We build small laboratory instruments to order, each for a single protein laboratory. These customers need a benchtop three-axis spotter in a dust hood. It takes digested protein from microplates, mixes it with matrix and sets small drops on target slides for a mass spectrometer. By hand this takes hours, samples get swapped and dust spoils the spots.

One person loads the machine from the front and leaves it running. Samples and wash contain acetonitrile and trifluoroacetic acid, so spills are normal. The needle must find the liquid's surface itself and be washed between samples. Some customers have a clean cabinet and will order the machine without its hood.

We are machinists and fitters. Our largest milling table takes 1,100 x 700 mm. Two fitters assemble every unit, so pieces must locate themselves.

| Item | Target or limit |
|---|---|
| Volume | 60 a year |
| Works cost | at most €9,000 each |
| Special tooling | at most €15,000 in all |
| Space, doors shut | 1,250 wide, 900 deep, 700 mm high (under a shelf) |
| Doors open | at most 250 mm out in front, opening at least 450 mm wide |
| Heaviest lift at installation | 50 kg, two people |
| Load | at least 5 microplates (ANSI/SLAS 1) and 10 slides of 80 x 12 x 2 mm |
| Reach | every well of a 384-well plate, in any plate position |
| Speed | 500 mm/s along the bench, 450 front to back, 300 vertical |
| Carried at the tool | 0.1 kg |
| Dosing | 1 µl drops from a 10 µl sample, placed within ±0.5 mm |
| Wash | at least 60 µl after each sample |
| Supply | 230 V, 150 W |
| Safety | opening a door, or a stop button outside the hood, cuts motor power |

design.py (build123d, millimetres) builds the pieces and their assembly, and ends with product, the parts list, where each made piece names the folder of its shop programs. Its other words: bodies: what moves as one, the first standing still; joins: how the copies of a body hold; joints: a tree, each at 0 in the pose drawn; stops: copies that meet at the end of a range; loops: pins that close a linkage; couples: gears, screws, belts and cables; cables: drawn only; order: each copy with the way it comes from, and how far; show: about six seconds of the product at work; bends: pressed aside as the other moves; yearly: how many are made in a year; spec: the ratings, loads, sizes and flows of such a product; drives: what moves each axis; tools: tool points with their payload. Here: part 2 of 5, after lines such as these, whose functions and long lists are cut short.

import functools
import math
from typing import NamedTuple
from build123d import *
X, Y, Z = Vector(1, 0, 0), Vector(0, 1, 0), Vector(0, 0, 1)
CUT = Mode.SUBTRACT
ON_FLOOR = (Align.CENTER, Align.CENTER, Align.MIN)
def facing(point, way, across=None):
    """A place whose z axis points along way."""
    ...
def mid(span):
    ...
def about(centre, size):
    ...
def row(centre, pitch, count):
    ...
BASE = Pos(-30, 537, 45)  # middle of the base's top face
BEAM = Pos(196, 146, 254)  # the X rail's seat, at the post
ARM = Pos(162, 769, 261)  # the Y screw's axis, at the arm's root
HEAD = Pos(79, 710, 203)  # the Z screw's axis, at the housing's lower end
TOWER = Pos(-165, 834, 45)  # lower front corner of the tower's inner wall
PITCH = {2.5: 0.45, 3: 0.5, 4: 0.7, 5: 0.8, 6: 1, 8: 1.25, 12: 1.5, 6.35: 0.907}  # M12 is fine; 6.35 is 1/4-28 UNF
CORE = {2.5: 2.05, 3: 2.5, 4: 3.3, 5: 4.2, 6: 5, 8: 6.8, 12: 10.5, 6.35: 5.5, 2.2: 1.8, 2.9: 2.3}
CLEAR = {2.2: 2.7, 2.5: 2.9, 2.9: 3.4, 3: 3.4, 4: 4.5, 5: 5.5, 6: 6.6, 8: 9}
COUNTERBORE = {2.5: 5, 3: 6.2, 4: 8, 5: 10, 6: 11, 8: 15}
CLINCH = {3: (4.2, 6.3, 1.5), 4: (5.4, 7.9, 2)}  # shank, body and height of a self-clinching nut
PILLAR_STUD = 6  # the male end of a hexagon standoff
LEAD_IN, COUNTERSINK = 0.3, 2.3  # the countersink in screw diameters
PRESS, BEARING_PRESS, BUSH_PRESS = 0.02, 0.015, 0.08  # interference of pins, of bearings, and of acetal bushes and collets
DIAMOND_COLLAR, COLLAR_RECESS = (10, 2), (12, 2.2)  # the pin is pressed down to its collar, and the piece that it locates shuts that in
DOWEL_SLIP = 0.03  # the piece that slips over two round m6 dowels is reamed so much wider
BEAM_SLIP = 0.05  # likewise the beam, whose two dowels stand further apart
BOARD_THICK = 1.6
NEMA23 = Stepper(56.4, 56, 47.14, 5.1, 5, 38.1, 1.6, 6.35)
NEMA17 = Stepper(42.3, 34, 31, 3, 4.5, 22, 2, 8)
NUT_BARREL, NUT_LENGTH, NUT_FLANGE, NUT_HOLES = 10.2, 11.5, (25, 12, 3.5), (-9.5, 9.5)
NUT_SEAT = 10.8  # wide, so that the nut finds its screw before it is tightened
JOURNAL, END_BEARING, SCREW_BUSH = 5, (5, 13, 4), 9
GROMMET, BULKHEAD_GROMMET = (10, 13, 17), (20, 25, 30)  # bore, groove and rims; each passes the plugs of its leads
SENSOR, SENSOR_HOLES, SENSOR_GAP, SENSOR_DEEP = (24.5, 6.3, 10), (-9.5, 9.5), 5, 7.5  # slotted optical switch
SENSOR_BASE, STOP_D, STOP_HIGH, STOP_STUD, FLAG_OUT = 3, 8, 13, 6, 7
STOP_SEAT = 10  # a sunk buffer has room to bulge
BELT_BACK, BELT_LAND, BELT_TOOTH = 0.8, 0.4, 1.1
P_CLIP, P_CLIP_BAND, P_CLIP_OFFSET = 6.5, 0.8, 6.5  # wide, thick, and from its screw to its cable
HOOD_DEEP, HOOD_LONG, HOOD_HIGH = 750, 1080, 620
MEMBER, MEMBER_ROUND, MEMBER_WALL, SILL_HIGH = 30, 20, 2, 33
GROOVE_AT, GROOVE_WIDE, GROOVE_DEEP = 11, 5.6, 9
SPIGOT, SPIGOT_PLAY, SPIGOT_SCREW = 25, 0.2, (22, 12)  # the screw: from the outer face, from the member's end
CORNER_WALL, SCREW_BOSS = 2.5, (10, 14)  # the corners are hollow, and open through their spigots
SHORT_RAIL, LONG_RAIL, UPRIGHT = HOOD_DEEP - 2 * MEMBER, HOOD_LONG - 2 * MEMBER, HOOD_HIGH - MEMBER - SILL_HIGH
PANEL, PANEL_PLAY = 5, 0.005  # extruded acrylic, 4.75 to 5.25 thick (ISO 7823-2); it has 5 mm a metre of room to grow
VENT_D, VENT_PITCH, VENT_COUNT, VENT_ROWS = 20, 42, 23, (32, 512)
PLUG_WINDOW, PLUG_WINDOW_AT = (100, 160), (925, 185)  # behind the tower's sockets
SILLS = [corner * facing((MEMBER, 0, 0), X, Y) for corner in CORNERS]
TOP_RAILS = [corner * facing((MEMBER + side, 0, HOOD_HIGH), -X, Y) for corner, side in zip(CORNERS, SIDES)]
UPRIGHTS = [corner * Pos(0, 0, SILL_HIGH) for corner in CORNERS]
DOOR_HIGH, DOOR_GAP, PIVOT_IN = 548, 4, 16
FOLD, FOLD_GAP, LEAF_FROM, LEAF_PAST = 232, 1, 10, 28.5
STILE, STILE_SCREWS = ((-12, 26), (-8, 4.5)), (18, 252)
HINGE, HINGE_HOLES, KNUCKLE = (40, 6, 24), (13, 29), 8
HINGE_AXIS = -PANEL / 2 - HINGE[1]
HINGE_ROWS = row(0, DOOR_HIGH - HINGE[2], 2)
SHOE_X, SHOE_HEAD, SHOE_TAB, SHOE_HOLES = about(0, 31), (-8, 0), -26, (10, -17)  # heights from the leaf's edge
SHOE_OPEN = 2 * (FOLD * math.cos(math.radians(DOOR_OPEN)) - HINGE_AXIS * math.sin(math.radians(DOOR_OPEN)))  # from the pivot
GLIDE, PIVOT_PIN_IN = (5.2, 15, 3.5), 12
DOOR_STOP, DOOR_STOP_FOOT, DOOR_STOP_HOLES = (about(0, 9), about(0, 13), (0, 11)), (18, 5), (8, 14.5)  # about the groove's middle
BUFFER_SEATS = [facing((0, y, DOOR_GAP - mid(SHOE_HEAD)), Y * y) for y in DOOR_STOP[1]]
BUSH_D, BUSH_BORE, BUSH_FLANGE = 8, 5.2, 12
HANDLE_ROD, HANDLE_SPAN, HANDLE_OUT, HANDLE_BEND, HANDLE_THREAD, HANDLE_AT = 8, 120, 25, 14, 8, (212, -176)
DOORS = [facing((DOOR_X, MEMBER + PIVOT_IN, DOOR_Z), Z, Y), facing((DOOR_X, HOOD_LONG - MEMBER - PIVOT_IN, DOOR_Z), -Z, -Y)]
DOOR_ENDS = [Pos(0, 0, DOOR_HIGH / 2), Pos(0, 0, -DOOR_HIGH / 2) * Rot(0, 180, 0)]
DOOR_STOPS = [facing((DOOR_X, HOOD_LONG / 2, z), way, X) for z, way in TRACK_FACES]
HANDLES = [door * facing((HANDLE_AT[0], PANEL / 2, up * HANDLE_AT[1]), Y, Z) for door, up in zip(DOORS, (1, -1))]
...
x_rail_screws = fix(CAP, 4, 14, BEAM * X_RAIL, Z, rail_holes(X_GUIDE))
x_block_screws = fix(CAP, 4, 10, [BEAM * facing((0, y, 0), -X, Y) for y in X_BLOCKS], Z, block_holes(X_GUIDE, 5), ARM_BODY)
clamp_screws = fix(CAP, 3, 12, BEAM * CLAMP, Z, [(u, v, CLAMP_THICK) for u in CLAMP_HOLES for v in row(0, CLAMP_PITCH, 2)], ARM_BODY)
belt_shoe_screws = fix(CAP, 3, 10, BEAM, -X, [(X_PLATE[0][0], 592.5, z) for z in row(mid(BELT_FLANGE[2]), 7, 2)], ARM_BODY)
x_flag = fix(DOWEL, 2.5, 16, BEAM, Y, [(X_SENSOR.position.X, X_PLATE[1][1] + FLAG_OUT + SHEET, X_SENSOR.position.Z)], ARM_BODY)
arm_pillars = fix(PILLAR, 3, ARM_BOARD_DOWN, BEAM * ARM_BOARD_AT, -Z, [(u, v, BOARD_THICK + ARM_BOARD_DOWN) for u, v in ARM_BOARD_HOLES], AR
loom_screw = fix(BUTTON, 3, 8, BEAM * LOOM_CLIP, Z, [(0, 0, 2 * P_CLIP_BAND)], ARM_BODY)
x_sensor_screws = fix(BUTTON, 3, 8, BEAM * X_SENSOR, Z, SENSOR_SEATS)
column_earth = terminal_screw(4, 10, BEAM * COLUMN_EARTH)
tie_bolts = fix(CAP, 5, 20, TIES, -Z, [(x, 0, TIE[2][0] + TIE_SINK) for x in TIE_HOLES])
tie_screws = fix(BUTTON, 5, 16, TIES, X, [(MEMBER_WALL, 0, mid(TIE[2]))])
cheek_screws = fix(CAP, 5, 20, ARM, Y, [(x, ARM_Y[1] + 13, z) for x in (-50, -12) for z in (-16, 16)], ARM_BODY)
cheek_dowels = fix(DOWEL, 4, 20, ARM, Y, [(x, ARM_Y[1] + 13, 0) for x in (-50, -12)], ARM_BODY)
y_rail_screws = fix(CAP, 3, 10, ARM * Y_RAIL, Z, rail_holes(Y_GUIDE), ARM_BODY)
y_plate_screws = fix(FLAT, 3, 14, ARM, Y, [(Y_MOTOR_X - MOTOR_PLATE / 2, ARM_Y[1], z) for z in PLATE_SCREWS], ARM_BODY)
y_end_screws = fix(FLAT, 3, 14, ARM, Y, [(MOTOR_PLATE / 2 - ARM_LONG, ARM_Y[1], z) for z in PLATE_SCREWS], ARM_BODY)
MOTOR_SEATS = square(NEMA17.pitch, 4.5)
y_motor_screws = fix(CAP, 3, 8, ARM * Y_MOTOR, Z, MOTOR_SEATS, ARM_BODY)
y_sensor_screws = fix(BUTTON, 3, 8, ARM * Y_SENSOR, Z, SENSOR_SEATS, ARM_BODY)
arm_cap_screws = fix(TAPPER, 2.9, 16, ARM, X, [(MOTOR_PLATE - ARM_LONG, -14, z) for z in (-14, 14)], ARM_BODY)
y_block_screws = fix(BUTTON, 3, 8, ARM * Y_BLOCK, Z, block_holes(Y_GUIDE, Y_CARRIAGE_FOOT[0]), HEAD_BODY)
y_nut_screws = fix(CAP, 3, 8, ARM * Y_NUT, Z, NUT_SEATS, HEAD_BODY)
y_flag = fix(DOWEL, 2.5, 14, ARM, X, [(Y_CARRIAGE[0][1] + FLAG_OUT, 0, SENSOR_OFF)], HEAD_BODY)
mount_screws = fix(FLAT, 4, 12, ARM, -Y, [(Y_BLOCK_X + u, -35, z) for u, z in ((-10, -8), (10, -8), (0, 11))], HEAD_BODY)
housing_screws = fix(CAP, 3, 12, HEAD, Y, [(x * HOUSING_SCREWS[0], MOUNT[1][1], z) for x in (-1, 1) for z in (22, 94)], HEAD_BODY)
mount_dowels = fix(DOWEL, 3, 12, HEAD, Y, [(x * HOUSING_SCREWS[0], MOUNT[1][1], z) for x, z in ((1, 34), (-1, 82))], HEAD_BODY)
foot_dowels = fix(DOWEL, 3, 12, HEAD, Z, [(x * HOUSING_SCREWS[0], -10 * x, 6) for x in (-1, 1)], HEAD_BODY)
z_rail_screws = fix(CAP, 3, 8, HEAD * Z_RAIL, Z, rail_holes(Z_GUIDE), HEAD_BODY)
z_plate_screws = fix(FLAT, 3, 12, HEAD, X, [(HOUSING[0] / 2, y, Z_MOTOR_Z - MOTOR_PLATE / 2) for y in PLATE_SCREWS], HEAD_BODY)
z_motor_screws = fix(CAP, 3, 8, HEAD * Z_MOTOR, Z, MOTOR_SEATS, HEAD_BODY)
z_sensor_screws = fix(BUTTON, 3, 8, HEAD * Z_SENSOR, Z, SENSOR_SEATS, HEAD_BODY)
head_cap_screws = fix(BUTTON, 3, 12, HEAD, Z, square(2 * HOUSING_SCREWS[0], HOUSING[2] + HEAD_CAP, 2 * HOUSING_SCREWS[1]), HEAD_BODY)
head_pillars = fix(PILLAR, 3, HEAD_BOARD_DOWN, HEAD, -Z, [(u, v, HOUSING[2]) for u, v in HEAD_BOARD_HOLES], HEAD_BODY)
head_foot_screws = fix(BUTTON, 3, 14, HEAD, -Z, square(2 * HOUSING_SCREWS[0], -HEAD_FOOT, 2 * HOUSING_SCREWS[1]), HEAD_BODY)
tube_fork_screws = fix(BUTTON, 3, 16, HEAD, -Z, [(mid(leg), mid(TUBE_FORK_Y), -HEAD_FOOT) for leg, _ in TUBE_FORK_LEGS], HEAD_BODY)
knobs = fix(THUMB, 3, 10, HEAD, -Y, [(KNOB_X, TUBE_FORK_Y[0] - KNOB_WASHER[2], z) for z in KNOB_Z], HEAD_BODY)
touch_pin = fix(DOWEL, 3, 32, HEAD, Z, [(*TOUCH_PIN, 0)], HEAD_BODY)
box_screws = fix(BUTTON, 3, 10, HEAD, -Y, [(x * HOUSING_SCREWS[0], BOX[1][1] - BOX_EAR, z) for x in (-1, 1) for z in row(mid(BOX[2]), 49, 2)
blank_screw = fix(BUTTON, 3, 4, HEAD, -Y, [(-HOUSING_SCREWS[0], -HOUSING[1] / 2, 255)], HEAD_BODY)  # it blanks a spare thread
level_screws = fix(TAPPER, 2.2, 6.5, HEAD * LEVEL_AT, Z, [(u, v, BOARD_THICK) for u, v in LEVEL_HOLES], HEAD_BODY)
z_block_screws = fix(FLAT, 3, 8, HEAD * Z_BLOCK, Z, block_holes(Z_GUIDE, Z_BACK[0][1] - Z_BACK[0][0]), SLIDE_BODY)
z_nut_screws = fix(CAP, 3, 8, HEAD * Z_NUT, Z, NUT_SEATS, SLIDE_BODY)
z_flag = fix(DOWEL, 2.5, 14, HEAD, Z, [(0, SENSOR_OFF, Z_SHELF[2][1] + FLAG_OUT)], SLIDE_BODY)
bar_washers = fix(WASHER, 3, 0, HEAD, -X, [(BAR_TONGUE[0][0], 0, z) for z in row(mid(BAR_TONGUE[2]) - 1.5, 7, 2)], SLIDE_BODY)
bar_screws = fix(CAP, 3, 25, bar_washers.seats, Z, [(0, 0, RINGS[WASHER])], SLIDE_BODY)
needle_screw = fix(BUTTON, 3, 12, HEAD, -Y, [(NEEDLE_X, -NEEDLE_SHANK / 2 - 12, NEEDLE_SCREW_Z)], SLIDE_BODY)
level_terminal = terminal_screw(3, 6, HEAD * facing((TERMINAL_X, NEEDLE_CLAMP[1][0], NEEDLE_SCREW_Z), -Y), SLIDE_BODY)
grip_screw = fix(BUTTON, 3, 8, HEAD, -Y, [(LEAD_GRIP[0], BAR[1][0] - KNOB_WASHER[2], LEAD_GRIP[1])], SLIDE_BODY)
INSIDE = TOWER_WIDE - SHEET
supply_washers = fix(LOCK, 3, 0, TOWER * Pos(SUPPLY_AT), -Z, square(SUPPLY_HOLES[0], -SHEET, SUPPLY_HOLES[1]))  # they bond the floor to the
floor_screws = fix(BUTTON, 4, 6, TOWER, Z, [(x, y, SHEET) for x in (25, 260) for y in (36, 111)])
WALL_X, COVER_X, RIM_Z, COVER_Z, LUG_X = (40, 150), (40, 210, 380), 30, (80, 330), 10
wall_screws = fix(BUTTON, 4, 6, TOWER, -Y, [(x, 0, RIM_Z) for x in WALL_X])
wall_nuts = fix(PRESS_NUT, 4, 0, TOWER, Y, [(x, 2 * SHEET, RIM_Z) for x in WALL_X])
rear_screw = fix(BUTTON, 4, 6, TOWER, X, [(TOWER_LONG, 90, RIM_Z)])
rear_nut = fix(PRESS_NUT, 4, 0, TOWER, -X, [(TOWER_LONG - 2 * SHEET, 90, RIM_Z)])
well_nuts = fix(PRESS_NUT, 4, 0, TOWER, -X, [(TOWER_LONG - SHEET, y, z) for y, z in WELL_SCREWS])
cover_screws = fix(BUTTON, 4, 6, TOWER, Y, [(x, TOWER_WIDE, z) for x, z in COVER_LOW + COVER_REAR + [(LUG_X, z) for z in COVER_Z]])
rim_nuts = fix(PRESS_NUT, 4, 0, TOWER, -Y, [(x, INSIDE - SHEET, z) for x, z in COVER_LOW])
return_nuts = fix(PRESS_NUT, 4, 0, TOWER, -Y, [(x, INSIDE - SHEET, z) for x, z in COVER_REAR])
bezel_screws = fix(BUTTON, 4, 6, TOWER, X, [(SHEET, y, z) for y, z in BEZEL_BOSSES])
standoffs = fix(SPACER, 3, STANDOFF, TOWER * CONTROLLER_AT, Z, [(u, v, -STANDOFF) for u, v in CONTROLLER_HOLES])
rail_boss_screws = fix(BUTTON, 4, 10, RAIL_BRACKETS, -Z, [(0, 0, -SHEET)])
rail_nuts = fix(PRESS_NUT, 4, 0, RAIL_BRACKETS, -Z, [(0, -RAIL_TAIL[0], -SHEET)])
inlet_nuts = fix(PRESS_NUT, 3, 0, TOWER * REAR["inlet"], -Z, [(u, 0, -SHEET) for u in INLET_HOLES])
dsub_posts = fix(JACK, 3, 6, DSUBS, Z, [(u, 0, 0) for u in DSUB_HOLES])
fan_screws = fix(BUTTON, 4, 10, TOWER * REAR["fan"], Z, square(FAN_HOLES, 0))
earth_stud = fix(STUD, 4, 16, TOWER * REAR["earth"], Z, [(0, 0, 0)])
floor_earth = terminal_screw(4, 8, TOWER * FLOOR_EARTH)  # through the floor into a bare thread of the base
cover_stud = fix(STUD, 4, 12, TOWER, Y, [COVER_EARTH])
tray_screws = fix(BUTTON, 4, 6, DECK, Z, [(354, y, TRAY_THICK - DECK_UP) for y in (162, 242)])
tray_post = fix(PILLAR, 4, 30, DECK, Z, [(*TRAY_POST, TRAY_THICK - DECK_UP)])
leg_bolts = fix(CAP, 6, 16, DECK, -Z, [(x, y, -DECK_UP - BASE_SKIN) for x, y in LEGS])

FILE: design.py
rail_clip_screws, upright_clip_screws = [fix(TAPPER, 2.9, 9.5, clips, Z, [(0, 0, 2 * P_CLIP_BAND)]) for clips in (LEAD_CLIPS[:len(RAIL_CLIPS)], LEAD_CLIPS[len(RAIL_CLIPS):])]
door_stop_screws = fix(TAPPER, 2.9, 9.5, DOOR_STOPS, Z, [(u, 0, DOOR_STOP_FOOT[1]) for u in DOOR_STOP_HOLES])
STILE_HOLES = [(STILE_SCREWS[0], z) for z in (-STILE_SCREWS[1], STILE_SCREWS[1])]
OUTER_HOLES, INNER_HOLES = [[(FOLD + side * u, z) for z in HINGE_ROWS for u in HINGE_HOLES] for side in (-1, 1)]
SHOE_SCREWS = [(2 * FOLD + u * SHOE_HOLES[0], up * (DOOR_HIGH / 2 + SHOE_HOLES[1])) for up in (1, -1) for u in (-1, 1)]
stile_screws = fix(BUTTON, 4, 10, DOORS, Y, [(x, PANEL / 2, z) for x, z in STILE_HOLES], OUTER)
outer_screws = fix(BUTTON, 4, 10, DOORS, Y, [(x, PANEL / 2, z) for x, z in OUTER_HOLES], OUTER)
inner_screws = fix(BUTTON, 4, 10, DOORS, Y, [(x, PANEL / 2, z) for x, z in INNER_HOLES + SHOE_SCREWS], INNER)
handle_screws = fix(BUTTON, 4, 12, HANDLES, -Z, [(u, 0, -PANEL) for u in row(0, HANDLE_SPAN, 2)], OUTER)
pivot_pins = fix(DOWEL, 5, 24, [door * end for door in DOORS for end in DOOR_ENDS], Z, [(0, 0, 24 - PIVOT_PIN_IN)], [b for b in OUTER for _ in DOOR_ENDS])
SHOES = [door * Pos(2 * FOLD, 0, 0) * end for door in DOORS for end in DOOR_ENDS]
shoe_pins = fix(DOWEL, 5, 18, SHOES, Z, [(0, 0, SHOE_HEAD[0] + 18)], [b for b in INNER for _ in DOOR_ENDS])


# ---------------------------------------------------------------- features
def slab(x, y, z, r=0, along=Z, mode=Mode.ADD):
    """A box, with the edges that run along one axis rounded."""
    plane = Plane((mid(x), mid(y), mid(z)), x_dir=Y if along == X else X, z_dir=along)
    size = Vector(x[1] - x[0], y[1] - y[0], z[1] - z[0])
    wide, high = abs(size.dot(plane.x_dir)), abs(size.dot(plane.y_dir))
    with BuildSketch(plane) as outline:
        RectangleRounded(wide, high, r) if r else Rectangle(wide, high)
    extrude(outline.sketch, amount=size.dot(along) / 2, both=True, mode=mode)


def rounds(places, d, top, bottom, mode=CUT):
    """A hole (or a boss) along the z axis of each place, between two heights."""
    with Locations(*[place * Pos(0, 0, (top + bottom) / 2) for place in places]):
        Cylinder(d / 2, top - bottom, mode=mode)


def funnel(places, d, top, deep, slope=1.0):
    """A cone that narrows from d at top: a countersink, a lead-in or a drill's point."""
    with Locations(*[place * Pos(0, 0, top - deep / 2) for place in places]):
        Cone(max(d / 2 - deep * slope, 0), d / 2, deep, mode=CUT)


def drilled(places, d, top, bottom):
    """A blind hole that ends in the drill's point."""
    rounds(places, d, top, bottom)
    funnel(places, d, bottom, 0.3 * d, 2)


def threaded(places, d, top, deep):
    """A blind tapped hole, drilled two pitches deeper than its thread."""
    rounds(places, d, top, top - deep)
    drilled(places, CORE[d], top, top - deep - round(2 * PITCH[d] + 0.2, 1))


def seated(places, d, top, bottom, blind=False, spare=1):
    """A reamed or bored seat with a lead-in; a blind one is drilled deeper by spare."""
    rounds(places, d, top, bottom)
    funnel(places, d + 2 * LEAD_IN, top, LEAD_IN)
    if blind:
        drilled(places, round(d - 0.2, 1), top, bottom - spare)


def within(datum, *fixes):
    return [datum.inverse() * seat for f in fixes for seat in f.seats]


def passes(f, datum, grip, sunk=0, start=0):
    """Clearance holes for a set of screws, with the countersink or counterbore of their heads."""
    places = within(datum, f)
    rounds(places, CLEAR[f.d], -start, -grip)
    if f.kind == FLAT and not start:
        funnel(places, COUNTERSINK * f.d, 0, (COUNTERSINK * f.d - CLEAR[f.d]) / 2)
    if sunk:
        rounds(places, COUNTERBORE[f.d], sunk, 0)


def takes(f, datum, grip, through=0):
    """Tapped holes for a set of screws that have passed grip on their way; through: the wall, if they go right through it."""
    places = within(datum, f)
    if through:
        rounds(places, f.d, -grip, -grip - through)
    else:
        threaded(places, f.d, -grip, math.ceil(f.length - grip + 1.5 * PITCH[f.d]))


def flagged(f, datum, out=FLAG_OUT):
    seated(within(datum, f), f.d - PRESS, -out, -f.length, blind=True)


def nut_seat(place, deep):
    rounds([place], NUT_SEAT, 0, -deep)
    funnel([place], NUT_SEAT + 1, 0, 0.5)


def clinched(f, datum):
    rounds(within(datum, f), CLINCH[f.d][0], 0, -SHEET)


def pocket_for_inserts(f, datum):
    rounds(within(datum, f), f.d + 1, 0, -f.length - 1.5)


def flange(corner, along, turned, legs, length, thick=SHEET):
    """A bend in sheet: its outer corner starts at corner; the legs lie along the two directions, and it runs on along their cross product."""
    with BuildSketch(Plane(corner, x_dir=along, z_dir=along.cross(turned))) as section:
        Polygon((0, 0), (legs[0], 0), (legs[0], thick), (thick, thick), (thick, legs[1]), (0, legs[1]), align=None)
        fillet(min(section.vertices(), key=lambda v: math.hypot(v.X - thick, v.Y - thick)), BEND)
        fillet(min(section.vertices(), key=lambda v: math.hypot(v.X, v.Y)), BEND + thick)
    extrude(section.sketch, amount=length, dir=along.cross(turned))


def motor_seat(datum, motor, screws, sensor_screws, stop):
    """What each lead-screw axis has on its motor plate: the pilot bore, the motor's screws, the home switch and the rubber stop."""
    seated([motor * Rot(180, 0, 0)], NEMA17.pilot + 0.05, 0, -MOTOR_PLATE)
    passes(screws, datum, MOTOR_SEATS[0][2], sunk=MOTOR_PLATE)
    takes(sensor_screws, datum, SENSOR_BASE, through=MOTOR_PLATE)
    rounds([stop], 3, 0, -MOTOR_PLATE)


# ---------------------------------------------------------------- hood
def member_outline(sill, inset):
    """The outline of a hood member about its outer corner, drawn in by inset."""
    high = SILL_HIGH if sill else MEMBER
    with BuildSketch() as shape:
        with Locations((inset, inset)):
            Rectangle(MEMBER - 2 * inset, high - 2 * inset, align=Align.MIN)
        fillet(shape.vertices().sort_by_distance((0, 0, 0))[0], max((3 if sill else MEMBER_ROUND) - inset, 0.8))
        with Locations((GROOVE_AT, high), *([] if sill else [Location((MEMBER, GROOVE_AT), 90)])):
            Rectangle(GROOVE_WIDE + 2 * inset, 2 * (GROOVE_DEEP + inset), mode=CUT)
    return shape.sketch


def member_section(sill=False):
    with BuildSketch() as section:
        add(member_outline(sill, 0))
        add(member_outline(sill, MEMBER_WALL), mode=CUT)
    return section.sketch


def member(length, sill=False, door=False):
    high = SILL_HIGH if sill else MEMBER
    with BuildPart() as bar:
        extrude(member_section(sill), amount=length)
        rounds([facing((SPIGOT_SCREW[0], high, z), Y) for z in (SPIGOT_SCREW[1], length - SPIGOT_SCREW[1])], CLEAR[2.9], 0, -MEMBER_WALL)
        if door:
            seated([facing((GROOVE_AT, high, z), Y) for z in (PIVOT_IN, length - PIVOT_IN)], BUSH_D, 0, -GROOVE_DEEP - MEMBER_WALL)
            rounds([facing((GROOVE_AT + u, high, length / 2), Y) for u in DOOR_STOP_HOLES], CORE[2.9], 0, -MEMBER_WALL)
        if door and not sill:
            rounds([facing((MEMBER, REED_DOWN, reed.position.Y - MEMBER + u), X) for reed in REEDS for u in REED_HOLES], CORE[2.2], 0, -MEMBER_WALL)
    return bar.part


def make_upright():
    return member(UPRIGHT)


def clip_pilots(screws, datum):
    rounds(within(datum, screws), CORE[screws.d], 0, -2 * P_CLIP_BAND - MEMBER_WALL)


def make_clip_upright():
    with BuildPart() as upright:
        add(member(UPRIGHT))
        clip_pilots(upright_clip_screws, UPRIGHTS[3])
    return upright.part


def make_end_top_rail():
    return member(SHORT_RAIL)


def make_rear_top_rail():
    return member(LONG_RAIL)


def make_front_top_rail():
    with BuildPart() as rail:
        add(member(LONG_RAIL, door=True))
        clip_pilots(rail_clip_screws, TOP_RAILS[3])
    return rail.part


def make_end_sill():
    return member(SHORT_RAIL, sill=True)


def make_rear_sill():
    places = within(SILLS[1], tie_screws)
    with BuildPart() as sill:
        add(member(LONG_RAIL, sill=True))
        rounds(places, CLEAR[6], 0, -MEMBER_WALL)  # wide, since the robot settles on its rubber feet
        rounds(places, TIE_ACCESS, MEMBER, 0)
    return sill.part


def make_hood_tie():
    with BuildPart() as tie:
        slab(*TIE)
        chamfer(tie.edges().group_by(Axis.Z)[-1], TIE_LEAD_IN)  # the sill is lowered past this edge
        rounds([Pos(x, 0) for x in TIE_HOLES], CLEAR[tie_bolts.d], 0, TIE[2][0])
        rounds([Pos(x, 0, TIE[2][0]) for x in TIE_HOLES], COUNTERBORE[tie_bolts.d], TIE_SINK, 0)
        threaded([facing((0, 0, mid(TIE[2])), X)], tie_screws.d, 0, tie_screws.length)
    return tie.part


def make_front_sill():
    return member(LONG_RAIL, sill=True, door=True)


def spigot(place, way, sill=False):
    """A corner's hollow spigot along the z axis of a place, with the boss and pilot for its screw."""
    high, inset = SILL_HIGH if sill else MEMBER, MEMBER_WALL + SPIGOT_PLAY
    extrude(place * member_outline(sill, inset), amount=way * SPIGOT, dir=place.z_axis.direction)
    with BuildSketch(mode=Mode.PRIVATE) as core:
        add(member_outline(sill, inset + CORNER_WALL))
        with Locations((SPIGOT_SCREW[0], high)):
            Rectangle(SCREW_BOSS[0], 2 * SCREW_BOSS[1], mode=CUT)
    extrude(place * Pos(0, 0, way * SPIGOT) * core.sketch, amount=-way * (SPIGOT + 2 * CORNER_WALL), dir=place.z_axis.direction, mode=CUT)
    rounds([place * facing((SPIGOT_SCREW[0], high, way * SPIGOT_SCREW[1]), Y)], CORE[2.9], 0, -12)


def corner_body(inset, top):
    """A corner's block, rounded like the members that meet in it."""
    span, z = (inset, MEMBER - inset), (inset - MEMBER, -inset) if top else (inset, SILL_HIGH - inset)
    with BuildPart() as body:
        slab(span, span, z)
        outer = [e for e in body.edges() if e.distance_to((inset, inset, z[1])) < 0.01]
        fillet(outer if top else ShapeList(outer).filter_by(Axis.Z), MEMBER_ROUND - inset)
    return body.part


def make_top_corner():
    with BuildPart() as corner:
        add(corner_body(0, top=True))
        add(corner_body(CORNER_WALL, top=True), mode=CUT)
        spigot(facing((MEMBER, 0, 0), -X, Y), -1)
        spigot(facing((0, MEMBER, 0), Y, X), 1)
        spigot(Pos(0, 0, -MEMBER), -1)
    return corner.part


def make_foot_corner():
    with BuildPart() as corner:
        add(corner_body(0, top=False))
        add(corner_body(CORNER_WALL, top=False), mode=CUT)
        spigot(facing((MEMBER, 0, 0), X, Y), 1, sill=True)
        spigot(facing((0, MEMBER, 0), -Y, X), -1, sill=True)
        spigot(Pos(0, 0, SILL_HIGH), 1)
    return corner.part


def growth(length):
    """The room that a pane is left to grow in, to the half millimetre."""
    return round(2 * PANEL_PLAY * length) / 2


def panel(wide, high, rear=False):
    """A pane for an opening: it reaches into the grooves, and is notched round the corner pieces."""
    wide, high = wide - growth(wide), high - growth(high)
    with BuildPart() as pane:
        with BuildSketch():
            Rectangle(wide + 2 * GROOVE_DEEP, high)
            Rectangle(wide, high + 2 * GROOVE_DEEP)
            if rear:
                with Locations(*[(u, v - high / 2) for u in row(0, VENT_PITCH, VENT_COUNT) for v in VENT_ROWS]):
                    Circle(VENT_D / 2, mode=CUT)
                with Locations((PLUG_WINDOW_AT[0] - HOOD_LONG / 2, PLUG_WINDOW_AT[1] - SILL_HIGH - high / 2)):
                    RectangleRounded(*PLUG_WINDOW, VENT_D / 2, mode=CUT)
        extrude(amount=PANEL / 2, both=True)
    return pane.part


def make_end_panel():
    return panel(SHORT_RAIL, UPRIGHT)


def make_stop_panel():
    with BuildPart() as pane:
        add(panel(SHORT_RAIL, UPRIGHT))
        rounds([PANES[2].inverse() * MUSHROOM], MUSHROOM_HOLE, 0, -PANEL)
    return pane.part


def make_rear_panel():
    return panel(LONG_RAIL, UPRIGHT, rear=True)


def make_roof_panel():
    return panel(SHORT_RAIL, LONG_RAIL)


def leaf(span, holes):
    with BuildPart() as pane:
        slab(span, about(0, PANEL), about(0, DOOR_HIGH))
        rounds([facing((x, 0, z), Y) for x, z in holes], CLEAR[4], PANEL, -PANEL)
    return pane.part


def make_outer_leaf():
    return leaf((LEAF_FROM, FOLD - FOLD_GAP / 2), STILE_HOLES + OUTER_HOLES + [(HANDLE_AT[0], z) for z in row(HANDLE_AT[1], HANDLE_SPAN, 2)])


def make_inner_leaf():
    with BuildPart() as pane:
        add(leaf((FOLD + FOLD_GAP / 2, 2 * FOLD + LEAF_PAST), INNER_HOLES + SHOE_SCREWS))
        with Locations(*[Pos(2 * FOLD + LEAF_PAST, 0, 0) * end for end in DOOR_ENDS]):  # notches for the guide shoes and the door stops
            Box(2 * (LEAF_PAST - SHOE_X[0] + 0.3), PANEL, 2 * (0.3 - SHOE_HEAD[0]), mode=CUT)
    return pane.part


def stile_section():
    x, y = STILE
    with BuildSketch() as section:
        with Locations((mid(x), mid(y))):
            RectangleRounded(x[1] - x[0], y[1] - y[0], 2)
        with Locations((LEAF_FROM - 0.5, -PANEL / 2)):  # the leaf is screwed into this rebate
            Rectangle(x[1], 2 * PANEL, align=Align.MIN, mode=CUT)
    return section.sketch


def make_stile():
    with BuildPart() as stile:
        extrude(stile_section(), amount=DOOR_HIGH / 2, both=True)
        rounds([facing((x, 0, z), Y) for x, z in STILE_HOLES], stile_screws.d, 0, STILE[1][0])
        seated(DOOR_ENDS, pivot_pins.d - PRESS, 0, -PIVOT_PIN_IN, blind=True, spare=0)
    return stile.part

def make_pivot_bush():
    with BuildPart() as bush:
        Cylinder(BUSH_FLANGE / 2, DOOR_GAP, align=ON_FLOOR)
        rounds([Pos()], BUSH_D + BUSH_PRESS, 0, -GROOVE_DEEP - MEMBER_WALL, Mode.ADD)
        chamfer(bush.edges().sort_by(Axis.Z)[0], LEAD_IN)
        seated([Pos()], BUSH_BORE, DOOR_GAP, -GROOVE_DEEP - MEMBER_WALL)
    return bush.part


def make_guide_shoe():
    with BuildPart() as shoe:
        slab(SHOE_X, (HINGE_AXIS, -PANEL / 2), (SHOE_TAB, SHOE_HEAD[1]))
        slab(SHOE_X, (HINGE_AXIS, PANEL / 2 + 2), SHOE_HEAD)
        rounds([facing((u * SHOE_HOLES[0], 0, SHOE_HOLES[1]), Y) for u in (-1, 1)], 4, 0, HINGE_AXIS)
        seated([Pos()], shoe_pins.d - PRESS, SHOE_HEAD[1], SHOE_HEAD[0])
    return shoe.part


def make_door_stop():
    (x, y, z), (reach, thick) = DOOR_STOP, DOOR_STOP_FOOT
    with BuildPart() as stop:
        slab(x, y, z)
        slab((x[0], reach), y, (0, thick))
        rounds(BUFFER_SEATS[:1], 3, 0, y[0] - y[1])
        rounds([Pos(u, 0) for u in DOOR_STOP_HOLES], CLEAR[door_stop_screws.d], thick, 0)
    return stop.part


def make_track_stop():
    """A strip of the panes' sheet that fills the groove from the pivot bush to where the shoe's pin is to stop"""
    with BuildPart() as strip:
        slab((BUSH_D / 2 + 0.1, SHOE_OPEN - shoe_pins.d / 2), about(0, PANEL), (-GROOVE_DEEP, -0.5))
    return strip.part


def make_handle():
    with BuildPart() as handle:
        with BuildLine(Plane.XZ) as path:
            FilletPolyline((-HANDLE_SPAN / 2, 0), (-HANDLE_SPAN / 2, HANDLE_OUT), (HANDLE_SPAN / 2, HANDLE_OUT), (HANDLE_SPAN / 2, 0), radius=HANDLE_BEND)
        with BuildSketch():
            with Locations((-HANDLE_SPAN / 2, 0)):
                Circle(HANDLE_ROD / 2)
        sweep(path=path.wire())
        threaded([facing((u, 0, 0), -Z) for u in row(0, HANDLE_SPAN, 2)], handle_screws.d, 0, HANDLE_THREAD)
    return handle.part


# ---------------------------------------------------------------- base, post, column and beam
def make_base():
    wide, long, thick = BASE_SIZE
    with BuildPart() as base:
        slab(about(0, wide), about(0, long), (-thick, 0), r=BASE_CORNER)
        fillet(base.edges().group_by(Axis.Z)[-1], BASE_EDGE)
        with BuildSketch(Plane.XY.offset(-thick)):  # pockets between ribs
            for span in CELL_Y:
                with Locations(*[(x, mid(span)) for x in CELL_X]):
                    RectangleRounded(CELL_WIDE, span[1] - span[0], CELL_ROUND)
        extrude(amount=thick - BASE_SKIN, mode=CUT)
        takes(foot_screws, BASE, FOOT_SEAT)
        for bolts in (post_bolts, column_bolts):
            passes(bolts, BASE, thick, sunk=9)
        rounds(within(BASE, post_bolts), POST_FLOAT, 0, -thick)
        dowel, diamond = [BASE.inverse() * BEAM * place for place in COLUMN_PINS]
        seated([dowel, diamond], column_dowel.d - PRESS, thick, 0)
        rounds([diamond], *COLLAR_RECESS, 0)
        funnel([diamond * Rot(180, 0, 0)], column_diamond.d - PRESS + 2 * LEAD_IN, -COLLAR_RECESS[1], LEAD_IN)  # this pin is pressed in from above
        takes(floor_screws, BASE, SHEET, through=BASE_SKIN)
        takes(floor_earth[2], BASE, TERMINAL_GRIP + SHEET, through=BASE_SKIN)
        takes(tie_bolts, BASE, -TIE[2][0] - TIE_SINK)
        takes(tray_screws, BASE, TRAY_THICK, through=BASE_SKIN)
        takes(tray_post, BASE, TRAY_THICK, through=BASE_SKIN)
        passes(leg_bolts, BASE, BASE_SKIN)
        rounds(within(BASE, supply_washers), HEAD_ROOM, 2.7, 0)  # room for the supply's screw heads
    return base.part


def make_end_post():
    thick = POST[1][1] - POST[1][0]
    with BuildPart() as post:
        slab(*POST, r=POST_CORNER, along=Y)
        fillet(post.edges().group_by(Axis.Y)[0], POST_EDGE)
        slab(*POST_POCKET, r=8, along=Y, mode=CUT)
        passes(post_main, BEAM, thick, sunk=thick)
        for screws in (post_side, post_cover_screws, tension_screws):
            passes(screws, BEAM, thick, sunk=thick)
        takes(access_screws, BEAM, ACCESS_THICK)
        takes(lock_screws, BEAM, -1, through=10)  # these push the idler fork against the pull of its tension screws
        rounds(within(BEAM, lock_screws), CLEAR[4], thick, 1)
        seated(within(BEAM, beam_dowel), beam_dowel.d - PRESS, -8, -beam_dowel.length, blind=True)
        takes(post_bolts, BEAM, 16)
        rounds([X_OUTER_STOP], STOP_SEAT, STOP_HIGH, 0)
        threaded([X_OUTER_STOP], 3, 0, STOP_STUD + 1)
    return post.part


def make_post_cover():
    with BuildPart() as cover:
        slab(POST_COVER[0], (0, POST_COVER_THICK), POST_COVER[1], r=4, along=Y)
        takes(post_cover_screws, BEAM, 21, through=POST_COVER_THICK)
    return cover.part


def make_access_plate():
    with BuildPart() as plate:
        slab(ACCESS_PLATE[0], (POST[1][0] - ACCESS_THICK, POST[1][0]), ACCESS_PLATE[1], r=4, along=Y)
        passes(access_screws, BEAM, ACCESS_THICK)
    return plate.part


def ways_to_the_beam(datum):
    """The openings for belt and flat cable in the column and the tower's wall."""
    with BuildPart() as openings:
        for x, z in (BELT_WINDOW, RIBBON_WINDOW):
            slab(x, (BEAM_LONG, COLUMN[1][1]), z, r=4.5, along=Y)
    return datum.inverse() * BEAM * openings.part


def make_column():
    thick = COLUMN[1][1] - COLUMN[1][0]
    with BuildPart() as column:
        slab(*COLUMN)
        slab(*COLUMN_POCKET, r=8, along=Y, mode=CUT)
        add(ways_to_the_beam(BEAM), mode=CUT)
        for screws in (column_main, column_side):
            passes(screws, BEAM, thick, sunk=thick)
        takes(bracket_screws, BEAM, BRACKET_THICK)
        takes(column_earth[2], BEAM, TERMINAL_GRIP)
        takes(x_sensor_screws, BEAM, SENSOR_BASE)
        threaded([X_STOP], 3, -SHEET, STOP_STUD)
        rounds([X_SENSOR_LEAD], GROMMET[2] + 1, 0, -SHEET - thick)
        rounds([HEAD_SOCKET], SOCKET_ROOM, 0, -SHEET - thick)
        seated(within(BEAM, root_dowels), root_dowels.d - PRESS, -root_dowels.length / 2, -root_dowels.length, blind=True)
        takes(column_bolts, BEAM, 16)
        seated(COLUMN_PINS, column_dowel.d, 0, -COLUMN_PIN_ROOM, blind=True, spare=0)
    return column.part


def beam_section():
    """An open chamber for rail, belt and flat cable in front of a closed box; x across, y up."""
    (front, back), (low, top), wall, (under, over) = BEAM_X, BEAM_Z, BEAM_WALL, BEAM_BEVELS
    inset = round(wall * math.tan(math.pi / 8), 1)
    with BuildSketch() as section:
        Polygon((front, low + under), (front + under, low), (back, low), (back, top), (front + over, top), (front, top - over), align=None)
        fillet(section.vertices().group_by(Axis.X)[-1], wall)
        Polygon((front + wall, low + under + inset), (front + under + inset, low + wall), (WEB[0], low + wall), (WEB[0], top - wall),
                (front + over + inset, top - wall), (front + wall, top - over - inset), align=None, mode=CUT)
        with Locations((front, mid(BEAM_SLOT))):
            Rectangle(4 * wall, BEAM_SLOT[1] - BEAM_SLOT[0], mode=CUT)
        with Locations((mid((WEB[1], back - wall)), mid(BEAM_Z))):
            RectangleRounded(back - wall - WEB[1], top - low - 2 * wall, 2, mode=CUT)
        with Locations((mid((WEB[0], WEB_PAD[0])), 0)):  # pad behind the rail
            Rectangle(WEB_PAD[0] - WEB[0], 2 * WEB_PAD[1])
        with Locations((ROD_AT[0], top - ROD_RIB[1] / 2)):  # rib for the cable rod
            RectangleRounded(*ROD_RIB, 2)
        with Locations(tuple(map(mid, BEAM_LAND))):
            RectangleRounded(*[b - a for a, b in BEAM_LAND], 2)
        with Locations(MAIN_PORT):
            Circle(7.5)
            Rectangle(back - wall - MAIN_PORT[0], wall + 1, align=(Align.MIN, Align.CENTER))
            Circle(CORE[8] / 2, mode=CUT)
        for (x, z), skin in zip(SIDE_PORTS, (top, low)):
            with Locations((x, z)):
                Circle(5)
            with Locations((x, mid((z, skin)))):
                Rectangle(6, abs(skin - z))
            with Locations((x, z)):
                Circle(CORE[5] / 2, mode=CUT)
    return section.sketch


def make_beam():
    with BuildPart() as beam:
        extrude(Plane.XZ * beam_section(), amount=BEAM_LONG, dir=Y)
        slab((WEB[0], 0), (0, BEAM_LONG), X_SEAT, mode=CUT)  # the rail's seat and datum shoulder
        takes(x_rail_screws, BEAM, 7.2, through=WEB_PAD[0])
        for screws, grip in ((post_main, 14), (post_side, 18), (column_main, 12.5), (column_side, 12.5)):
            takes(screws, BEAM, grip)
        seated([facing((SIDE_PORTS[1][0], 0, SIDE_PORTS[1][1]), -Y)], beam_dowel.d, 0, -10, blind=True, spare=0)
        seated([facing((seat.position.X, BEAM_LONG, seat.position.Z), Y) for seat in within(BEAM, root_dowels)], root_dowels.d + BEAM_SLIP, 0, -10, blind=True, spare=0)
        seated([Pos(ROD_AT)], ROD_D, 0, -ROD_IN, blind=True, spare=0)
    return beam.part


def make_cable_rod():
    with BuildPart() as rod:
        Cylinder(ROD_D / 2, ROD_HIGH, align=ON_FLOOR)
        rounds([Pos()], ROD_SPIGOT, 0, -ROD_IN, Mode.ADD)  # bonded into the beam
        chamfer([rod.edges().filter_by(GeomType.CIRCLE).sort_by(Axis.Z)[k] for k in (0, -1)], ROD_BEVEL)
    return rod.part


def make_cable_clip():
    with BuildPart() as clip:
        with BuildSketch():
            with Locations((0, CLIP_OFFSET / 2)):
                SlotCenterToCenter(CLIP_OFFSET, ROD_D + 5, rotation=90)
            with Locations((0, CLIP_OFFSET)):
                Circle(3.4, mode=CUT)
                Rectangle(5.6, ROD_D, align=(Align.CENTER, Align.MIN), mode=CUT)
        extrude(amount=CLIP_HIGH)
        seated([Rot(180, 0, 0)], ROD_D + 0.2, 0, -CLIP_ON)
    return clip.part


def make_motor_bracket():
    x, y, z = BRACKET
    with BuildPart() as bracket:
        slab((x[1] - BRACKET_THICK, x[1]), y, z)
        slab(x, (y[0], y[0] + BRACKET_THICK), z)
        seated([X_MOTOR * Rot(180, 0, 0)], NEMA23.pilot + 0.05, 0, -BRACKET_THICK)
        takes(x_motor_screws, BEAM, NEMA23.deep, through=BRACKET_THICK)
        passes(bracket_screws, BEAM, BRACKET_THICK)
    return bracket.part


def make_idler_fork():
    x, y, z = FORK
    with BuildPart() as fork:
        slab(x, y, z)
        slab(about(BELT_X, FORK_GAP), (y[0] + FORK_BACK, y[1]), z, mode=CUT)
        seated([IDLER_AXLE], AXLE_HEAD[0], 0, BELT_X - x[1])
        seated([facing((x[0], IDLER_Y, BELT_Z), -X)], IDLER_BEARING[0], 0, x[0] - BELT_X)
        takes(tension_screws, BEAM, 22, through=FORK_BACK)
    return fork.part


def make_idler_axle():
    """About the face of its head."""
    (head, high), long = AXLE_HEAD, FORK[0][1] - FORK[0][0]
    with BuildPart() as axle:
        rounds([Pos()], IDLER_BEARING[0] - AXLE_PLAY, 0, -long, Mode.ADD)
        chamfer(axle.edges().sort_by(Axis.Z)[0], AXLE_LEAD_IN)
        rounds([Pos()], head + PRESS, 0, -high, Mode.ADD)
    return axle.part


def make_x_carriage():
    x, y, z = BELT_FLANGE
    with BuildPart() as carriage:
        slab(*X_PLATE)
        slab(*X_CHEEK)
        slab(x, (y[0] - 2 * REBATE_ROUND, y[1]), (z[0], z[1] + 2 * REBATE_ROUND), r=REBATE_ROUND, along=X, mode=CUT)
        passes(x_block_screws, BEAM, 5, sunk=5)
        passes(cheek_screws, BEAM, 13)
        passes(belt_shoe_screws, BEAM, x[0] - X_PLATE[0][0])
        seated(within(BEAM, cheek_dowels), cheek_dowels.d - PRESS, 0, -13)
        flagged(x_flag, BEAM, FLAG_OUT + SHEET)
        threaded(within(BEAM, arm_pillars), arm_pillars.d, 0, PILLAR_STUD + 1)
        takes(loom_screw, BEAM, 2 * P_CLIP_BAND, through=X_PLATE[0][1] - X_PLATE[0][0])
    return carriage.part


def make_belt_shoe():
    """The belt's ends are clamped on its ledge in the hand; then it is screwed to the carriage through the beam's slot."""
    x = BELT_FLANGE[0]
    with BuildPart() as shoe:
        slab(*BELT_FLANGE, r=REBATE_ROUND + 0.1, along=X)
        slab(*BELT_LEDGE)
        takes(belt_shoe_screws, BEAM, x[0] - X_PLATE[0][0], through=x[1] - x[0])
        takes(clamp_screws, BEAM, CLAMP_THICK + BELT_BACK + BELT_LAND, through=BELT_LEDGE[2][1] - BELT_LEDGE[2][0])
    return shoe.part


# ---------------------------------------------------------------- arm
def arm_section():
    """A channel that opens toward the head; x across, y up."""
    (y, z) = ARM_ROOM
    with BuildSketch() as section:
        with Locations((mid(ARM_Y), 0)):
            RectangleRounded(ARM_Y[1] - ARM_Y[0], ARM_HIGH, ARM_ROUND)
        with Locations((mid(y), 0)):
            RectangleRounded(y[1] - y[0], z[1] - z[0], 1, mode=CUT)
        with Locations((ARM_Y[0], mid(ARM_SLOT))):
            Rectangle(10, ARM_SLOT[1] - ARM_SLOT[0], mode=CUT)
    return section.sketch


def make_arm():
    wall = ARM_Y[1] - ARM_ROOM[0][1]
    with BuildPart() as arm:
        extrude(Plane.YZ * arm_section(), amount=ARM_LONG, dir=-X)
        slab((-ARM_LONG, 0), (ARM_ROOM[0][1], Y_SEAT[0]), Y_SEAT[1], mode=CUT)  # the rail's seat and datum shoulder
        takes(y_rail_screws, ARM, 3.5, through=wall)
        takes(cheek_screws, ARM, 13, through=wall)
        seated(within(ARM, cheek_dowels), cheek_dowels.d + DOWEL_SLIP, -13, -13 - wall)
        for screws in (y_plate_screws, y_end_screws):
            passes(screws, ARM, wall)
    return arm.part


def arm_plate(x):
    """A plate that fills the arm's channel; wires pass its bevelled corners."""
    y, z = ARM_ROOM
    with BuildPart() as plate:
        slab(x, (y[0] + 0.3, y[1]), (z[0] + 0.2, z[1] - 0.2))
        edges = plate.edges().filter_by(Axis.X).group_by(Axis.Y)
        chamfer(edges[-1], 5)
        chamfer(plate.edges().filter_by(Axis.X).group_by(Axis.Y)[0], 1.5)
    return plate.part


def make_y_motor_plate():
    with BuildPart() as plate:
        add(arm_plate((Y_MOTOR_X - MOTOR_PLATE, Y_MOTOR_X)))
        motor_seat(ARM, Y_MOTOR, y_motor_screws, y_sensor_screws, Y_STOP)
        takes(y_plate_screws, ARM, ARM_Y[1] - ARM_ROOM[0][1])
    return plate.part


Y_BEARING = facing((MOTOR_PLATE - ARM_LONG, 0, 0), X)


def make_y_bearing_plate():
    with BuildPart() as plate:
        add(arm_plate((-ARM_LONG, MOTOR_PLATE - ARM_LONG)))
        seated([Y_BEARING], END_BEARING[1] - BEARING_PRESS, 0, -END_BEARING[2])
        rounds([Y_BEARING], 11, 0, -MOTOR_PLATE)
        passes(arm_cap_screws, ARM, MOTOR_PLATE)
        takes(y_end_screws, ARM, ARM_Y[1] - ARM_ROOM[0][1])
        rounds([Y_OUTER_STOP], STOP_SEAT, STOP_HIGH, 0)
        rounds([Y_OUTER_STOP], 3, 0, -MOTOR_PLATE)
    return plate.part


def make_arm_cap():
    with BuildPart() as cap:
        slab((-ARM_LONG - ARM_CAP, -ARM_LONG), ARM_Y, about(0, ARM_HIGH))
        chamfer(cap.edges().group_by(Axis.X)[0], ARM_CAP_BEVEL)
        fillet(cap.edges().filter_by(Axis.X), ARM_ROUND)
        slab((3 - ARM_LONG - ARM_CAP, -ARM_LONG), (ARM_Y[0] + 4, ARM_Y[1] - 4), about(0, ARM_HIGH - 8), r=3, along=X, mode=CUT)
        places = within(ARM, arm_cap_screws)
        rounds(places, 8, -MOTOR_PLATE, 2 - MOTOR_PLATE - ARM_CAP, Mode.ADD)
        rounds(places, CORE[2.9], -MOTOR_PLATE, -arm_cap_screws.length - 2)
    return cap.part


def make_y_carriage():
    x, y, z = Y_CARRIAGE
    with BuildPart() as carriage:
        slab(x, y, z)
        slab(x, (y[1] - Y_CARRIAGE_FOOT[0], y[1]), (Y_CARRIAGE_FOOT[1], z[1]))
        nut_seat(Y_NUT, x[1] - x[0])
        passes(y_block_screws, ARM, Y_CARRIAGE_FOOT[0], sunk=y[1] - y[0])
        takes(y_nut_screws, ARM, NUT_FLANGE[2])
        takes(mount_screws, ARM, 4.5)
        flagged(y_flag, ARM)
    return carriage.part


# ---------------------------------------------------------------- head
def make_head_mount():
    x, y, z = MOUNT
    up = ARM.position.Z - HEAD.position.Z
    with BuildPart() as mount:
        slab(x, y, z, r=4, along=Y)
        slab(x, (y[1] - MOUNT_GROOVE, y[1]), (up + Y_CARRIAGE[2][0] - 0.05, up + Y_CARRIAGE[2][1] + 0.05), mode=CUT)  # keys on the Y carriage
        passes(mount_screws, HEAD, y[1] - y[0])
        passes(housing_screws, HEAD, y[1] - y[0])
        seated(within(HEAD, mount_dowels), mount_dowels.d - PRESS, 0, y[0] - y[1])
    return mount.part


def housing_section():
    with BuildSketch() as section:
        RectangleRounded(*HOUSING[:2], HOUSING_ROUND)
        RectangleRounded(*HOUSING_ROOM, 1, mode=CUT)
        with Locations((0, mid(Z_SEAT[1]))):
            Rectangle(Z_SEAT[0], Z_SEAT[1][1] - Z_SEAT[1][0], align=(Align.MIN, Align.CENTER), mode=CUT)
        with Locations((mid(WIRE_GROOVE[0]), mid(WIRE_GROOVE[1]))):  # wires pass the motor here
            RectangleRounded(*[b - a for a, b in WIRE_GROOVE], 1, mode=CUT)
        with Locations(*[(x, side * HOUSING[1] / 2) for x in HOUSING_LINES for side in (-1, 1)], *[(-HOUSING[0] / 2, y) for y in FRONT_LINES]):
            Circle(0.8, mode=CUT)
    return section.sketch


def make_z_housing():
    wall = (HOUSING[0] - HOUSING_ROOM[0]) / 2
    wide, span = HOUSING_SLOT
    with BuildPart() as housing:
        extrude(housing_section(), amount=HOUSING[2])
        slab((-HOUSING[0] / 2, -HOUSING_ROOM[0] / 2), about(0, wide), span, r=SLOT_ROUND, along=X, mode=CUT)
        takes(z_rail_screws, HEAD, 3, through=wall)
        passes(z_plate_screws, HEAD, wall)
        for screws, grip in ((head_cap_screws, HEAD_CAP), (head_foot_screws, HEAD_FOOT), (housing_screws, 6), (box_screws, BOX_EAR), (blank_screw, 0)):
            takes(screws, HEAD, grip)
        for dowels, turn, spare in ((mount_dowels, 0, 1), (foot_dowels, 180, 0)):
            seated([seat * Pos(0, 0, -dowels.length / 2) * Rot(turn, 0, 0) for seat in within(HEAD, dowels)], dowels.d + DOWEL_SLIP, 0, -7, blind=True, spare=spare)
        rounds([facing((WIRE_HOLE[0], -HOUSING[1] / 2, WIRE_HOLE[1]), -Y)], WIRE_HOLE_D, 0, -3)
    return housing.part


def make_z_motor_plate():
    with BuildPart() as plate:
        slab((0.3 - HOUSING_ROOM[0] / 2, HOUSING_ROOM[0] / 2), about(0, HOUSING_ROOM[1] - 0.4), (Z_MOTOR_Z - MOTOR_PLATE, Z_MOTOR_Z))
        chamfer(plate.edges().filter_by(Axis.Z), 4)
        motor_seat(HEAD, Z_MOTOR, z_motor_screws, z_sensor_screws, Z_STOP)
        takes(z_plate_screws, HEAD, 6)
    return plate.part


def make_z_carriage():
    wide, _, deep = BAR_KEY
    front, (low, high) = Z_SHELF[0][0], Z_SHELF[2]
    with BuildPart() as carriage:
        slab(*Z_SHELF)
        slab(*Z_BACK)
        slab((front, front + deep), about(0, wide), (low, high), mode=CUT)
        chamfer(carriage.edges().filter_by(Axis.Z).group_by(Axis.X)[0].sort_by(Axis.Y)[1:3], KEYWAY_LEAD_IN)
        nut_seat(Z_NUT, high - low)
        passes(z_block_screws, HEAD, Z_BACK[0][1] - Z_BACK[0][0])
        takes(z_nut_screws, HEAD, NUT_FLANGE[2])
        takes(bar_screws, HEAD, RINGS[WASHER] + LIMITER_LONG)
        flagged(z_flag, HEAD)
    return carriage.part

def make_needle_bar():
    (x, y, z), (tx, ty, tz), (wide, high, _) = BAR, BAR_TONGUE, BAR_KEY
    with BuildPart() as bar:
        with BuildSketch(Plane.XZ.offset(-y[1])) as side:
            Polygon((x[0], z[0]), (tx[0], z[0]), (tx[0], tz[0]), (tx[1], tz[0]), (tx[1], tz[1]), (x[1], tz[1]), (x[1], z[1]), (x[0], z[1]), align=None)
            fillet([v for v in side.vertices() if v.Y == z[0] and v.X in (tx[0], x[1])], 3.2)
        extrude(amount=y[1] - y[0])
        slab((x[0], tx[1]), (y[0], ty[0]), (tz[0], z[0] + 4), mode=CUT)  # the tongue passes the housing's slot
        for flank in zip(ty, about(0, wide + PRESS)):
            slab((tx[1] - high, tx[1]), sorted(flank), tz, mode=CUT)
        slab(BAR_WINDOW[0], (-2.5, y[1]), BAR_WINDOW[1], r=4, along=Y, mode=CUT)
        slab(*NEEDLE_CLAMP, r=CLAMP_ROUND, along=Y, mode=CUT)
        seated([Pos(NEEDLE_X, 0, z[1])], NEEDLE_SHANK + 0.05, 0, BAR_WINDOW[1][1] - z[1])
        rounds([Pos(NEEDLE_X, 0, 0)], BAR_BORE, BAR_WINDOW[1][0], z[0])
        seated([seat * Pos(0, 0, -LIMITER_LONG) * Rot(180, 0, 0) for seat in within(HEAD, bar_washers)], LIMITER[1], 0, -LIMITER_LONG)
        takes(grip_screw, HEAD, KNOB_WASHER[2], through=y[1] - y[0])
        with BuildSketch(Plane.YZ.offset(x[0])):  # groove for the level lead
            with Locations((y[0], BAR_VEE[0])):
                RegularPolygon(BAR_VEE[1], 4)
        extrude(amount=x[1] - x[0], mode=CUT)
    return bar.part


def make_needle_clamp():
    """The needle is screwed fast in this block, which also brings it the level lead."""
    x, y, z = NEEDLE_CLAMP
    with BuildPart() as clamp:
        slab(about(mid(x), x[1] - x[0] + CLAMP_PRESS), y, about(mid(z), z[1] - z[0] + CLAMP_PRESS), r=CLAMP_ROUND + CLAMP_PRESS / 2, along=Y)
        chamfer(clamp.edges().group_by(Axis.Y)[-1], LEAD_IN)
        seated([Pos(NEEDLE_X, 0, z[1] + CLAMP_PRESS / 2)], NEEDLE_SHANK + 0.05, 0, z[0] - z[1] - CLAMP_PRESS)
        rounds([facing((NEEDLE_X, 0, NEEDLE_SCREW_Z), Y)], needle_screw.d, 0, y[0])
        takes(level_terminal[2], HEAD, TERMINAL_GRIP)
    return clamp.part


def make_head_cap():
    with BuildPart() as cap:
        slab(about(0, HOUSING[0]), about(0, HOUSING[1]), (HOUSING[2], HOUSING[2] + HEAD_CAP), r=HOUSING_ROUND)
        passes(head_cap_screws, HEAD, HEAD_CAP)
        takes(head_pillars, HEAD, 0, through=HEAD_CAP)
        rounds([Pos(HEAD_GLAND_X, 0, HOUSING[2])], 12, HEAD_CAP, 0)  # M12 x 1.5 for the strain relief
    return cap.part


def make_head_foot():
    (nose, nose_y), x, y = HEAD_FOOT_NOSE, HOUSING[0] / 2, HOUSING[1] / 2
    with BuildPart() as foot:
        with BuildSketch() as plan:
            Polygon((nose, -y), (x, -y), (x, y), (-x - 9, y), (-x - 9, nose_y), (nose, nose_y), align=None)
            fillet([v for v in plan.vertices() if v.X != -x - 9], HOUSING_ROUND)
            fillet([v for v in plan.vertices() if abs(v.X + x + 9) < 0.01], 6)
        extrude(amount=-HEAD_FOOT)
        seated([Pos()], END_BEARING[1] - BEARING_PRESS, 0, -END_BEARING[2])
        rounds([Pos()], 11, 0, -HEAD_FOOT)
        rounds([Pos(NEEDLE_X, 0)], GUIDE_THREAD, 0, -HEAD_FOOT)
        rounds([Z_LOW_STOP], 3, 0, -HEAD_FOOT)
        seated(within(HEAD, touch_pin), touch_pin.d - PRESS, 0, -HEAD_FOOT)
        seated(within(HEAD, foot_dowels), foot_dowels.d - PRESS, -foot_dowels.length / 2, -foot_dowels.length / 2 - HEAD_FOOT)
        for screws in (head_foot_screws, tube_fork_screws):
            passes(screws, HEAD, HEAD_FOOT)
    return foot.part


def make_needle_guide():
    with BuildPart() as guide:
        Cylinder(GUIDE_FLANGE[0] / 2, GUIDE_FLANGE[1], align=ON_FLOOR)
        rounds([Pos()], GUIDE_RELIEF[0], 0, -GUIDE_RELIEF[1], Mode.ADD)
        rounds([Pos()], GUIDE_THREAD, -GUIDE_RELIEF[1], -HEAD_FOOT, Mode.ADD)  # screwed in by its knurled flange
        chamfer(guide.edges().sort_by(Axis.Z)[0], GUIDE_BEVEL)
        rounds([Pos()], GUIDE_BORE, GUIDE_FLANGE[1], -HEAD_FOOT)
        funnel([Pos()], GUIDE_FUNNEL, GUIDE_FLANGE[1], (GUIDE_FUNNEL - GUIDE_BORE) / 2)  # the raised needle leaves the guide, and finds it again here
    return guide.part


def make_tube_fork():
    (front, tall), (rear, short) = TUBE_FORK_LEGS
    with BuildPart() as fork:
        with BuildSketch(Plane.XZ.offset(-TUBE_FORK_Y[1])) as side:
            Polygon((front[0], 0), (rear[1], 0), (rear[1], short), (rear[0], short), (rear[0], TUBE_FORK_BRIDGE), (front[1], TUBE_FORK_BRIDGE), (front[1], tall), (front[0], tall), align=None)
            fillet([v for v in side.vertices() if v.Y > 0], 4.5)
        extrude(amount=TUBE_FORK_Y[1] - TUBE_FORK_Y[0])
        with BuildSketch(Plane.YZ.offset(front[0])):  # the tube and the level lead are laid in from the side
            for z, deep in FORK_VEES:
                with Locations((TUBE_FORK_Y[0], z)):
                    RegularPolygon(deep, 4)
        extrude(amount=front[1] - front[0], mode=CUT)
        takes(knobs, HEAD, KNOB_WASHER[2], through=TUBE_FORK_Y[1] - TUBE_FORK_Y[0])
        takes(tube_fork_screws, HEAD, HEAD_FOOT)
    return fork.part


LEVEL_LEAD = facing((6, BOX[1][1] - BOX_EAR / 2, BOX[2][0]), -Z)


def make_sensor_box():
    x, y, z = BOX
    with BuildPart() as box:
        slab(x, y, z, r=BOX_ROUND, along=Y)
        fillet(box.edges().group_by(Axis.Y)[0], 3)
        slab(about(0, HOUSING[0] + 2), (y[1] - BOX_EAR, y[1]), z, r=3, along=Y)
        slab((x[0] + BOX_WALL, x[1] - BOX_WALL), (y[0] + BOX_WALL, y[1]), (z[0] + BOX_WALL, z[1] - BOX_WALL), r=BOX_ROUND - BOX_WALL, along=Y, mode=CUT)
        passes(box_screws, HEAD, BOX_EAR)
        places = within(HEAD, level_screws)
        rounds(places, 5.5, -BOARD_THICK, -BOARD_THICK - 7, Mode.ADD)
        rounds(places, CORE[2.2], -BOARD_THICK, -level_screws.length - 1)
        slab(about(LEVEL_LEAD.position.X, LEAD_SLEEVE[1]), (y[1] - BOX_EAR, y[1]), (z[0], z[0] + BOX_WALL), mode=CUT)  # an open notch for the level lead's sleeve
        rounds([facing((x[0], u, v), -X) for u, v in BOX_PORTS], BOX_PORT_D, 0, -BOX_WALL)
    return box.part


def bare_board(size, holes, d):
    with BuildPart() as board:
        with BuildSketch():
            RectangleRounded(*size, 2)
            with Locations(*holes):
                Circle(d / 2, mode=CUT)
        extrude(amount=BOARD_THICK)
    return board.part


def make_level_board():
    return bare_board(LEVEL_BOARD, LEVEL_HOLES, CLEAR[2.2])


def make_head_board():
    return bare_board(HEAD_BOARD, HEAD_BOARD_HOLES, 3.2)


def make_arm_board():
    return bare_board(ARM_BOARD, ARM_BOARD_HOLES, 3.2)


def make_controller_board():
    return bare_board(CONTROLLER, CONTROLLER_HOLES, 3.2)


# ---------------------------------------------------------------- tower
def make_tower_wall():
    turn, top, (low, high) = BEND + SHEET, TOWER_HIGH - SHEET, FLANGE_Z
    beam = TOWER.inverse() * BEAM
    with BuildPart() as wall:
        slab((turn, TOWER_LONG - turn), (0, SHEET), (PLINTH, top - turn))
        flange((TOWER_LONG, 0, top - turn), -X, Y, (turn + 1, INSIDE - turn), top - turn - PLINTH)  # rear wall
        flange((TOWER_LONG, INSIDE, low), -X, -Y, (FLANGE, turn + 1), high - low)  # its return, for the cover
        flange((2 * turn, 0, top), Y, -Z, (FLANGE, turn + 1), -(TOWER_LONG - 4 * turn))  # top
        flange((0, 0, PLINTH), X, Y, (turn + 1, INSIDE - 0.5), BULKHEAD_TOP - PLINTH)  # bulkhead, which carries the bezel
        for z in COVER_Z:
            slab((0, SHEET), (INSIDE - LUG[0] - 0.5, INSIDE), about(z, LUG[1] + 1), mode=CUT)
        rounds([BULKHEAD_LEADS], BULKHEAD_GROMMET[1], 0, -SHEET)
        for screws in (wall_screws, rear_screw, bezel_screws, rail_boss_screws, dsub_posts, fan_screws):
            passes(screws, TOWER, SHEET)
        rounds(within(TOWER, earth_stud), earth_stud.d, 0, -SHEET)
        for nuts in (return_nuts, rail_nuts, inlet_nuts, well_nuts):
            clinched(nuts, TOWER)
        rounds(within(TOWER, standoffs), CLINCH[3][0], SHEET, 0)
        for screws in (column_main, column_side):
            passes(screws, TOWER, 13, start=10)
        rounds([beam * X_STOP], CLEAR[3], 0, -SHEET)
        rounds([beam * X_SENSOR_LEAD], GROMMET[1], 0, -SHEET)
        rounds([beam * HEAD_SOCKET], SOCKET_THREAD + 0.2, 0, -SHEET)
        rounds(within(TOWER, root_dowels), CLEAR[root_dowels.d], 0, -root_dowels.length)
        add(ways_to_the_beam(TOWER), mode=CUT)
        with BuildSketch(Plane(beam * X_SENSOR).offset(SHEET)):
            RectangleRounded(SENSOR[0] + 2, SENSOR[1] + 2, 3)
        with BuildSketch(Plane(REAR["inlet"])):
            RectangleRounded(*INLET_CUT, 2)
        with BuildSketch(Plane(REAR["serial"]), Plane(REAR["bus"])):
            RectangleRounded(*DSUB_CUT, 2)
        with BuildSketch(Plane(REAR["fan"])):
            for v, long in zip(row(0, 7, 7), (36, 48, 54, 56, 54, 48, 36)):
                with Locations((0, v)):
                    SlotOverall(long, 4.5)
        extrude(amount=-SHEET, mode=CUT)
    return wall.part


def make_tower_floor():
    turn, end = BEND + SHEET, TOWER_LONG - SHEET
    start = SHEET + turn + 0.2  # of the side rims
    with BuildPart() as floor:
        slab((SHEET + turn, end - turn), (SHEET + turn, INSIDE - turn), (0, SHEET))
        flange((SHEET, INSIDE - turn - 0.2, 0), X, Z, (turn + 1, FLOOR_RIM), TOWER_WIDE - 2 * start)  # toward the pump
        slab((SHEET, 2 * SHEET), (turn, INSIDE), (turn, FLOOR_RIM))
        flange((start, SHEET, 0), Y, Z, (turn + 1, FLOOR_RIM), FLOOR_NOTCH[0] - turn - start)
        flange((end - 2 * turn, INSIDE, 0), -Y, Z, (turn + 1, FLOOR_RIM), end - 2 * turn - start)
        flange((end, FLOOR_NOTCH[1] + turn, 0), -X, Z, (turn + 1, FLOOR_RIM), INSIDE - FLOOR_NOTCH[1] - 3 * turn)
        slab((FLOOR_NOTCH[0], end), (0, FLOOR_NOTCH[1]), (0, SHEET), mode=CUT)
        for screws in (floor_screws, supply_washers):
            passes(screws, TOWER, SHEET)
        rounds([FLOOR_EARTH], CLEAR[floor_earth[2].d], 0, -SHEET)
        for nuts in (wall_nuts, rear_nut, rim_nuts):
            clinched(nuts, TOWER)
    return floor.part


def make_tower_cover():
    with BuildPart() as cover:
        flange((0, TOWER_WIDE, TOWER_HIGH), -Y, -Z, (TOWER_WIDE, TOWER_HIGH - PLINTH), TOWER_LONG)
        passes(cover_screws, TOWER, SHEET)
        rounds(within(TOWER, cover_stud), cover_stud.d, 0, -SHEET)
        with BuildSketch(Plane.XZ.offset(-TOWER_WIDE)):  # air inlet
            with Locations(*VENT_SLOTS):
                SlotOverall(VENT_SLOT[1], VENT_SLOT[0], rotation=90)
        extrude(amount=SHEET, mode=CUT)
    return cover.part
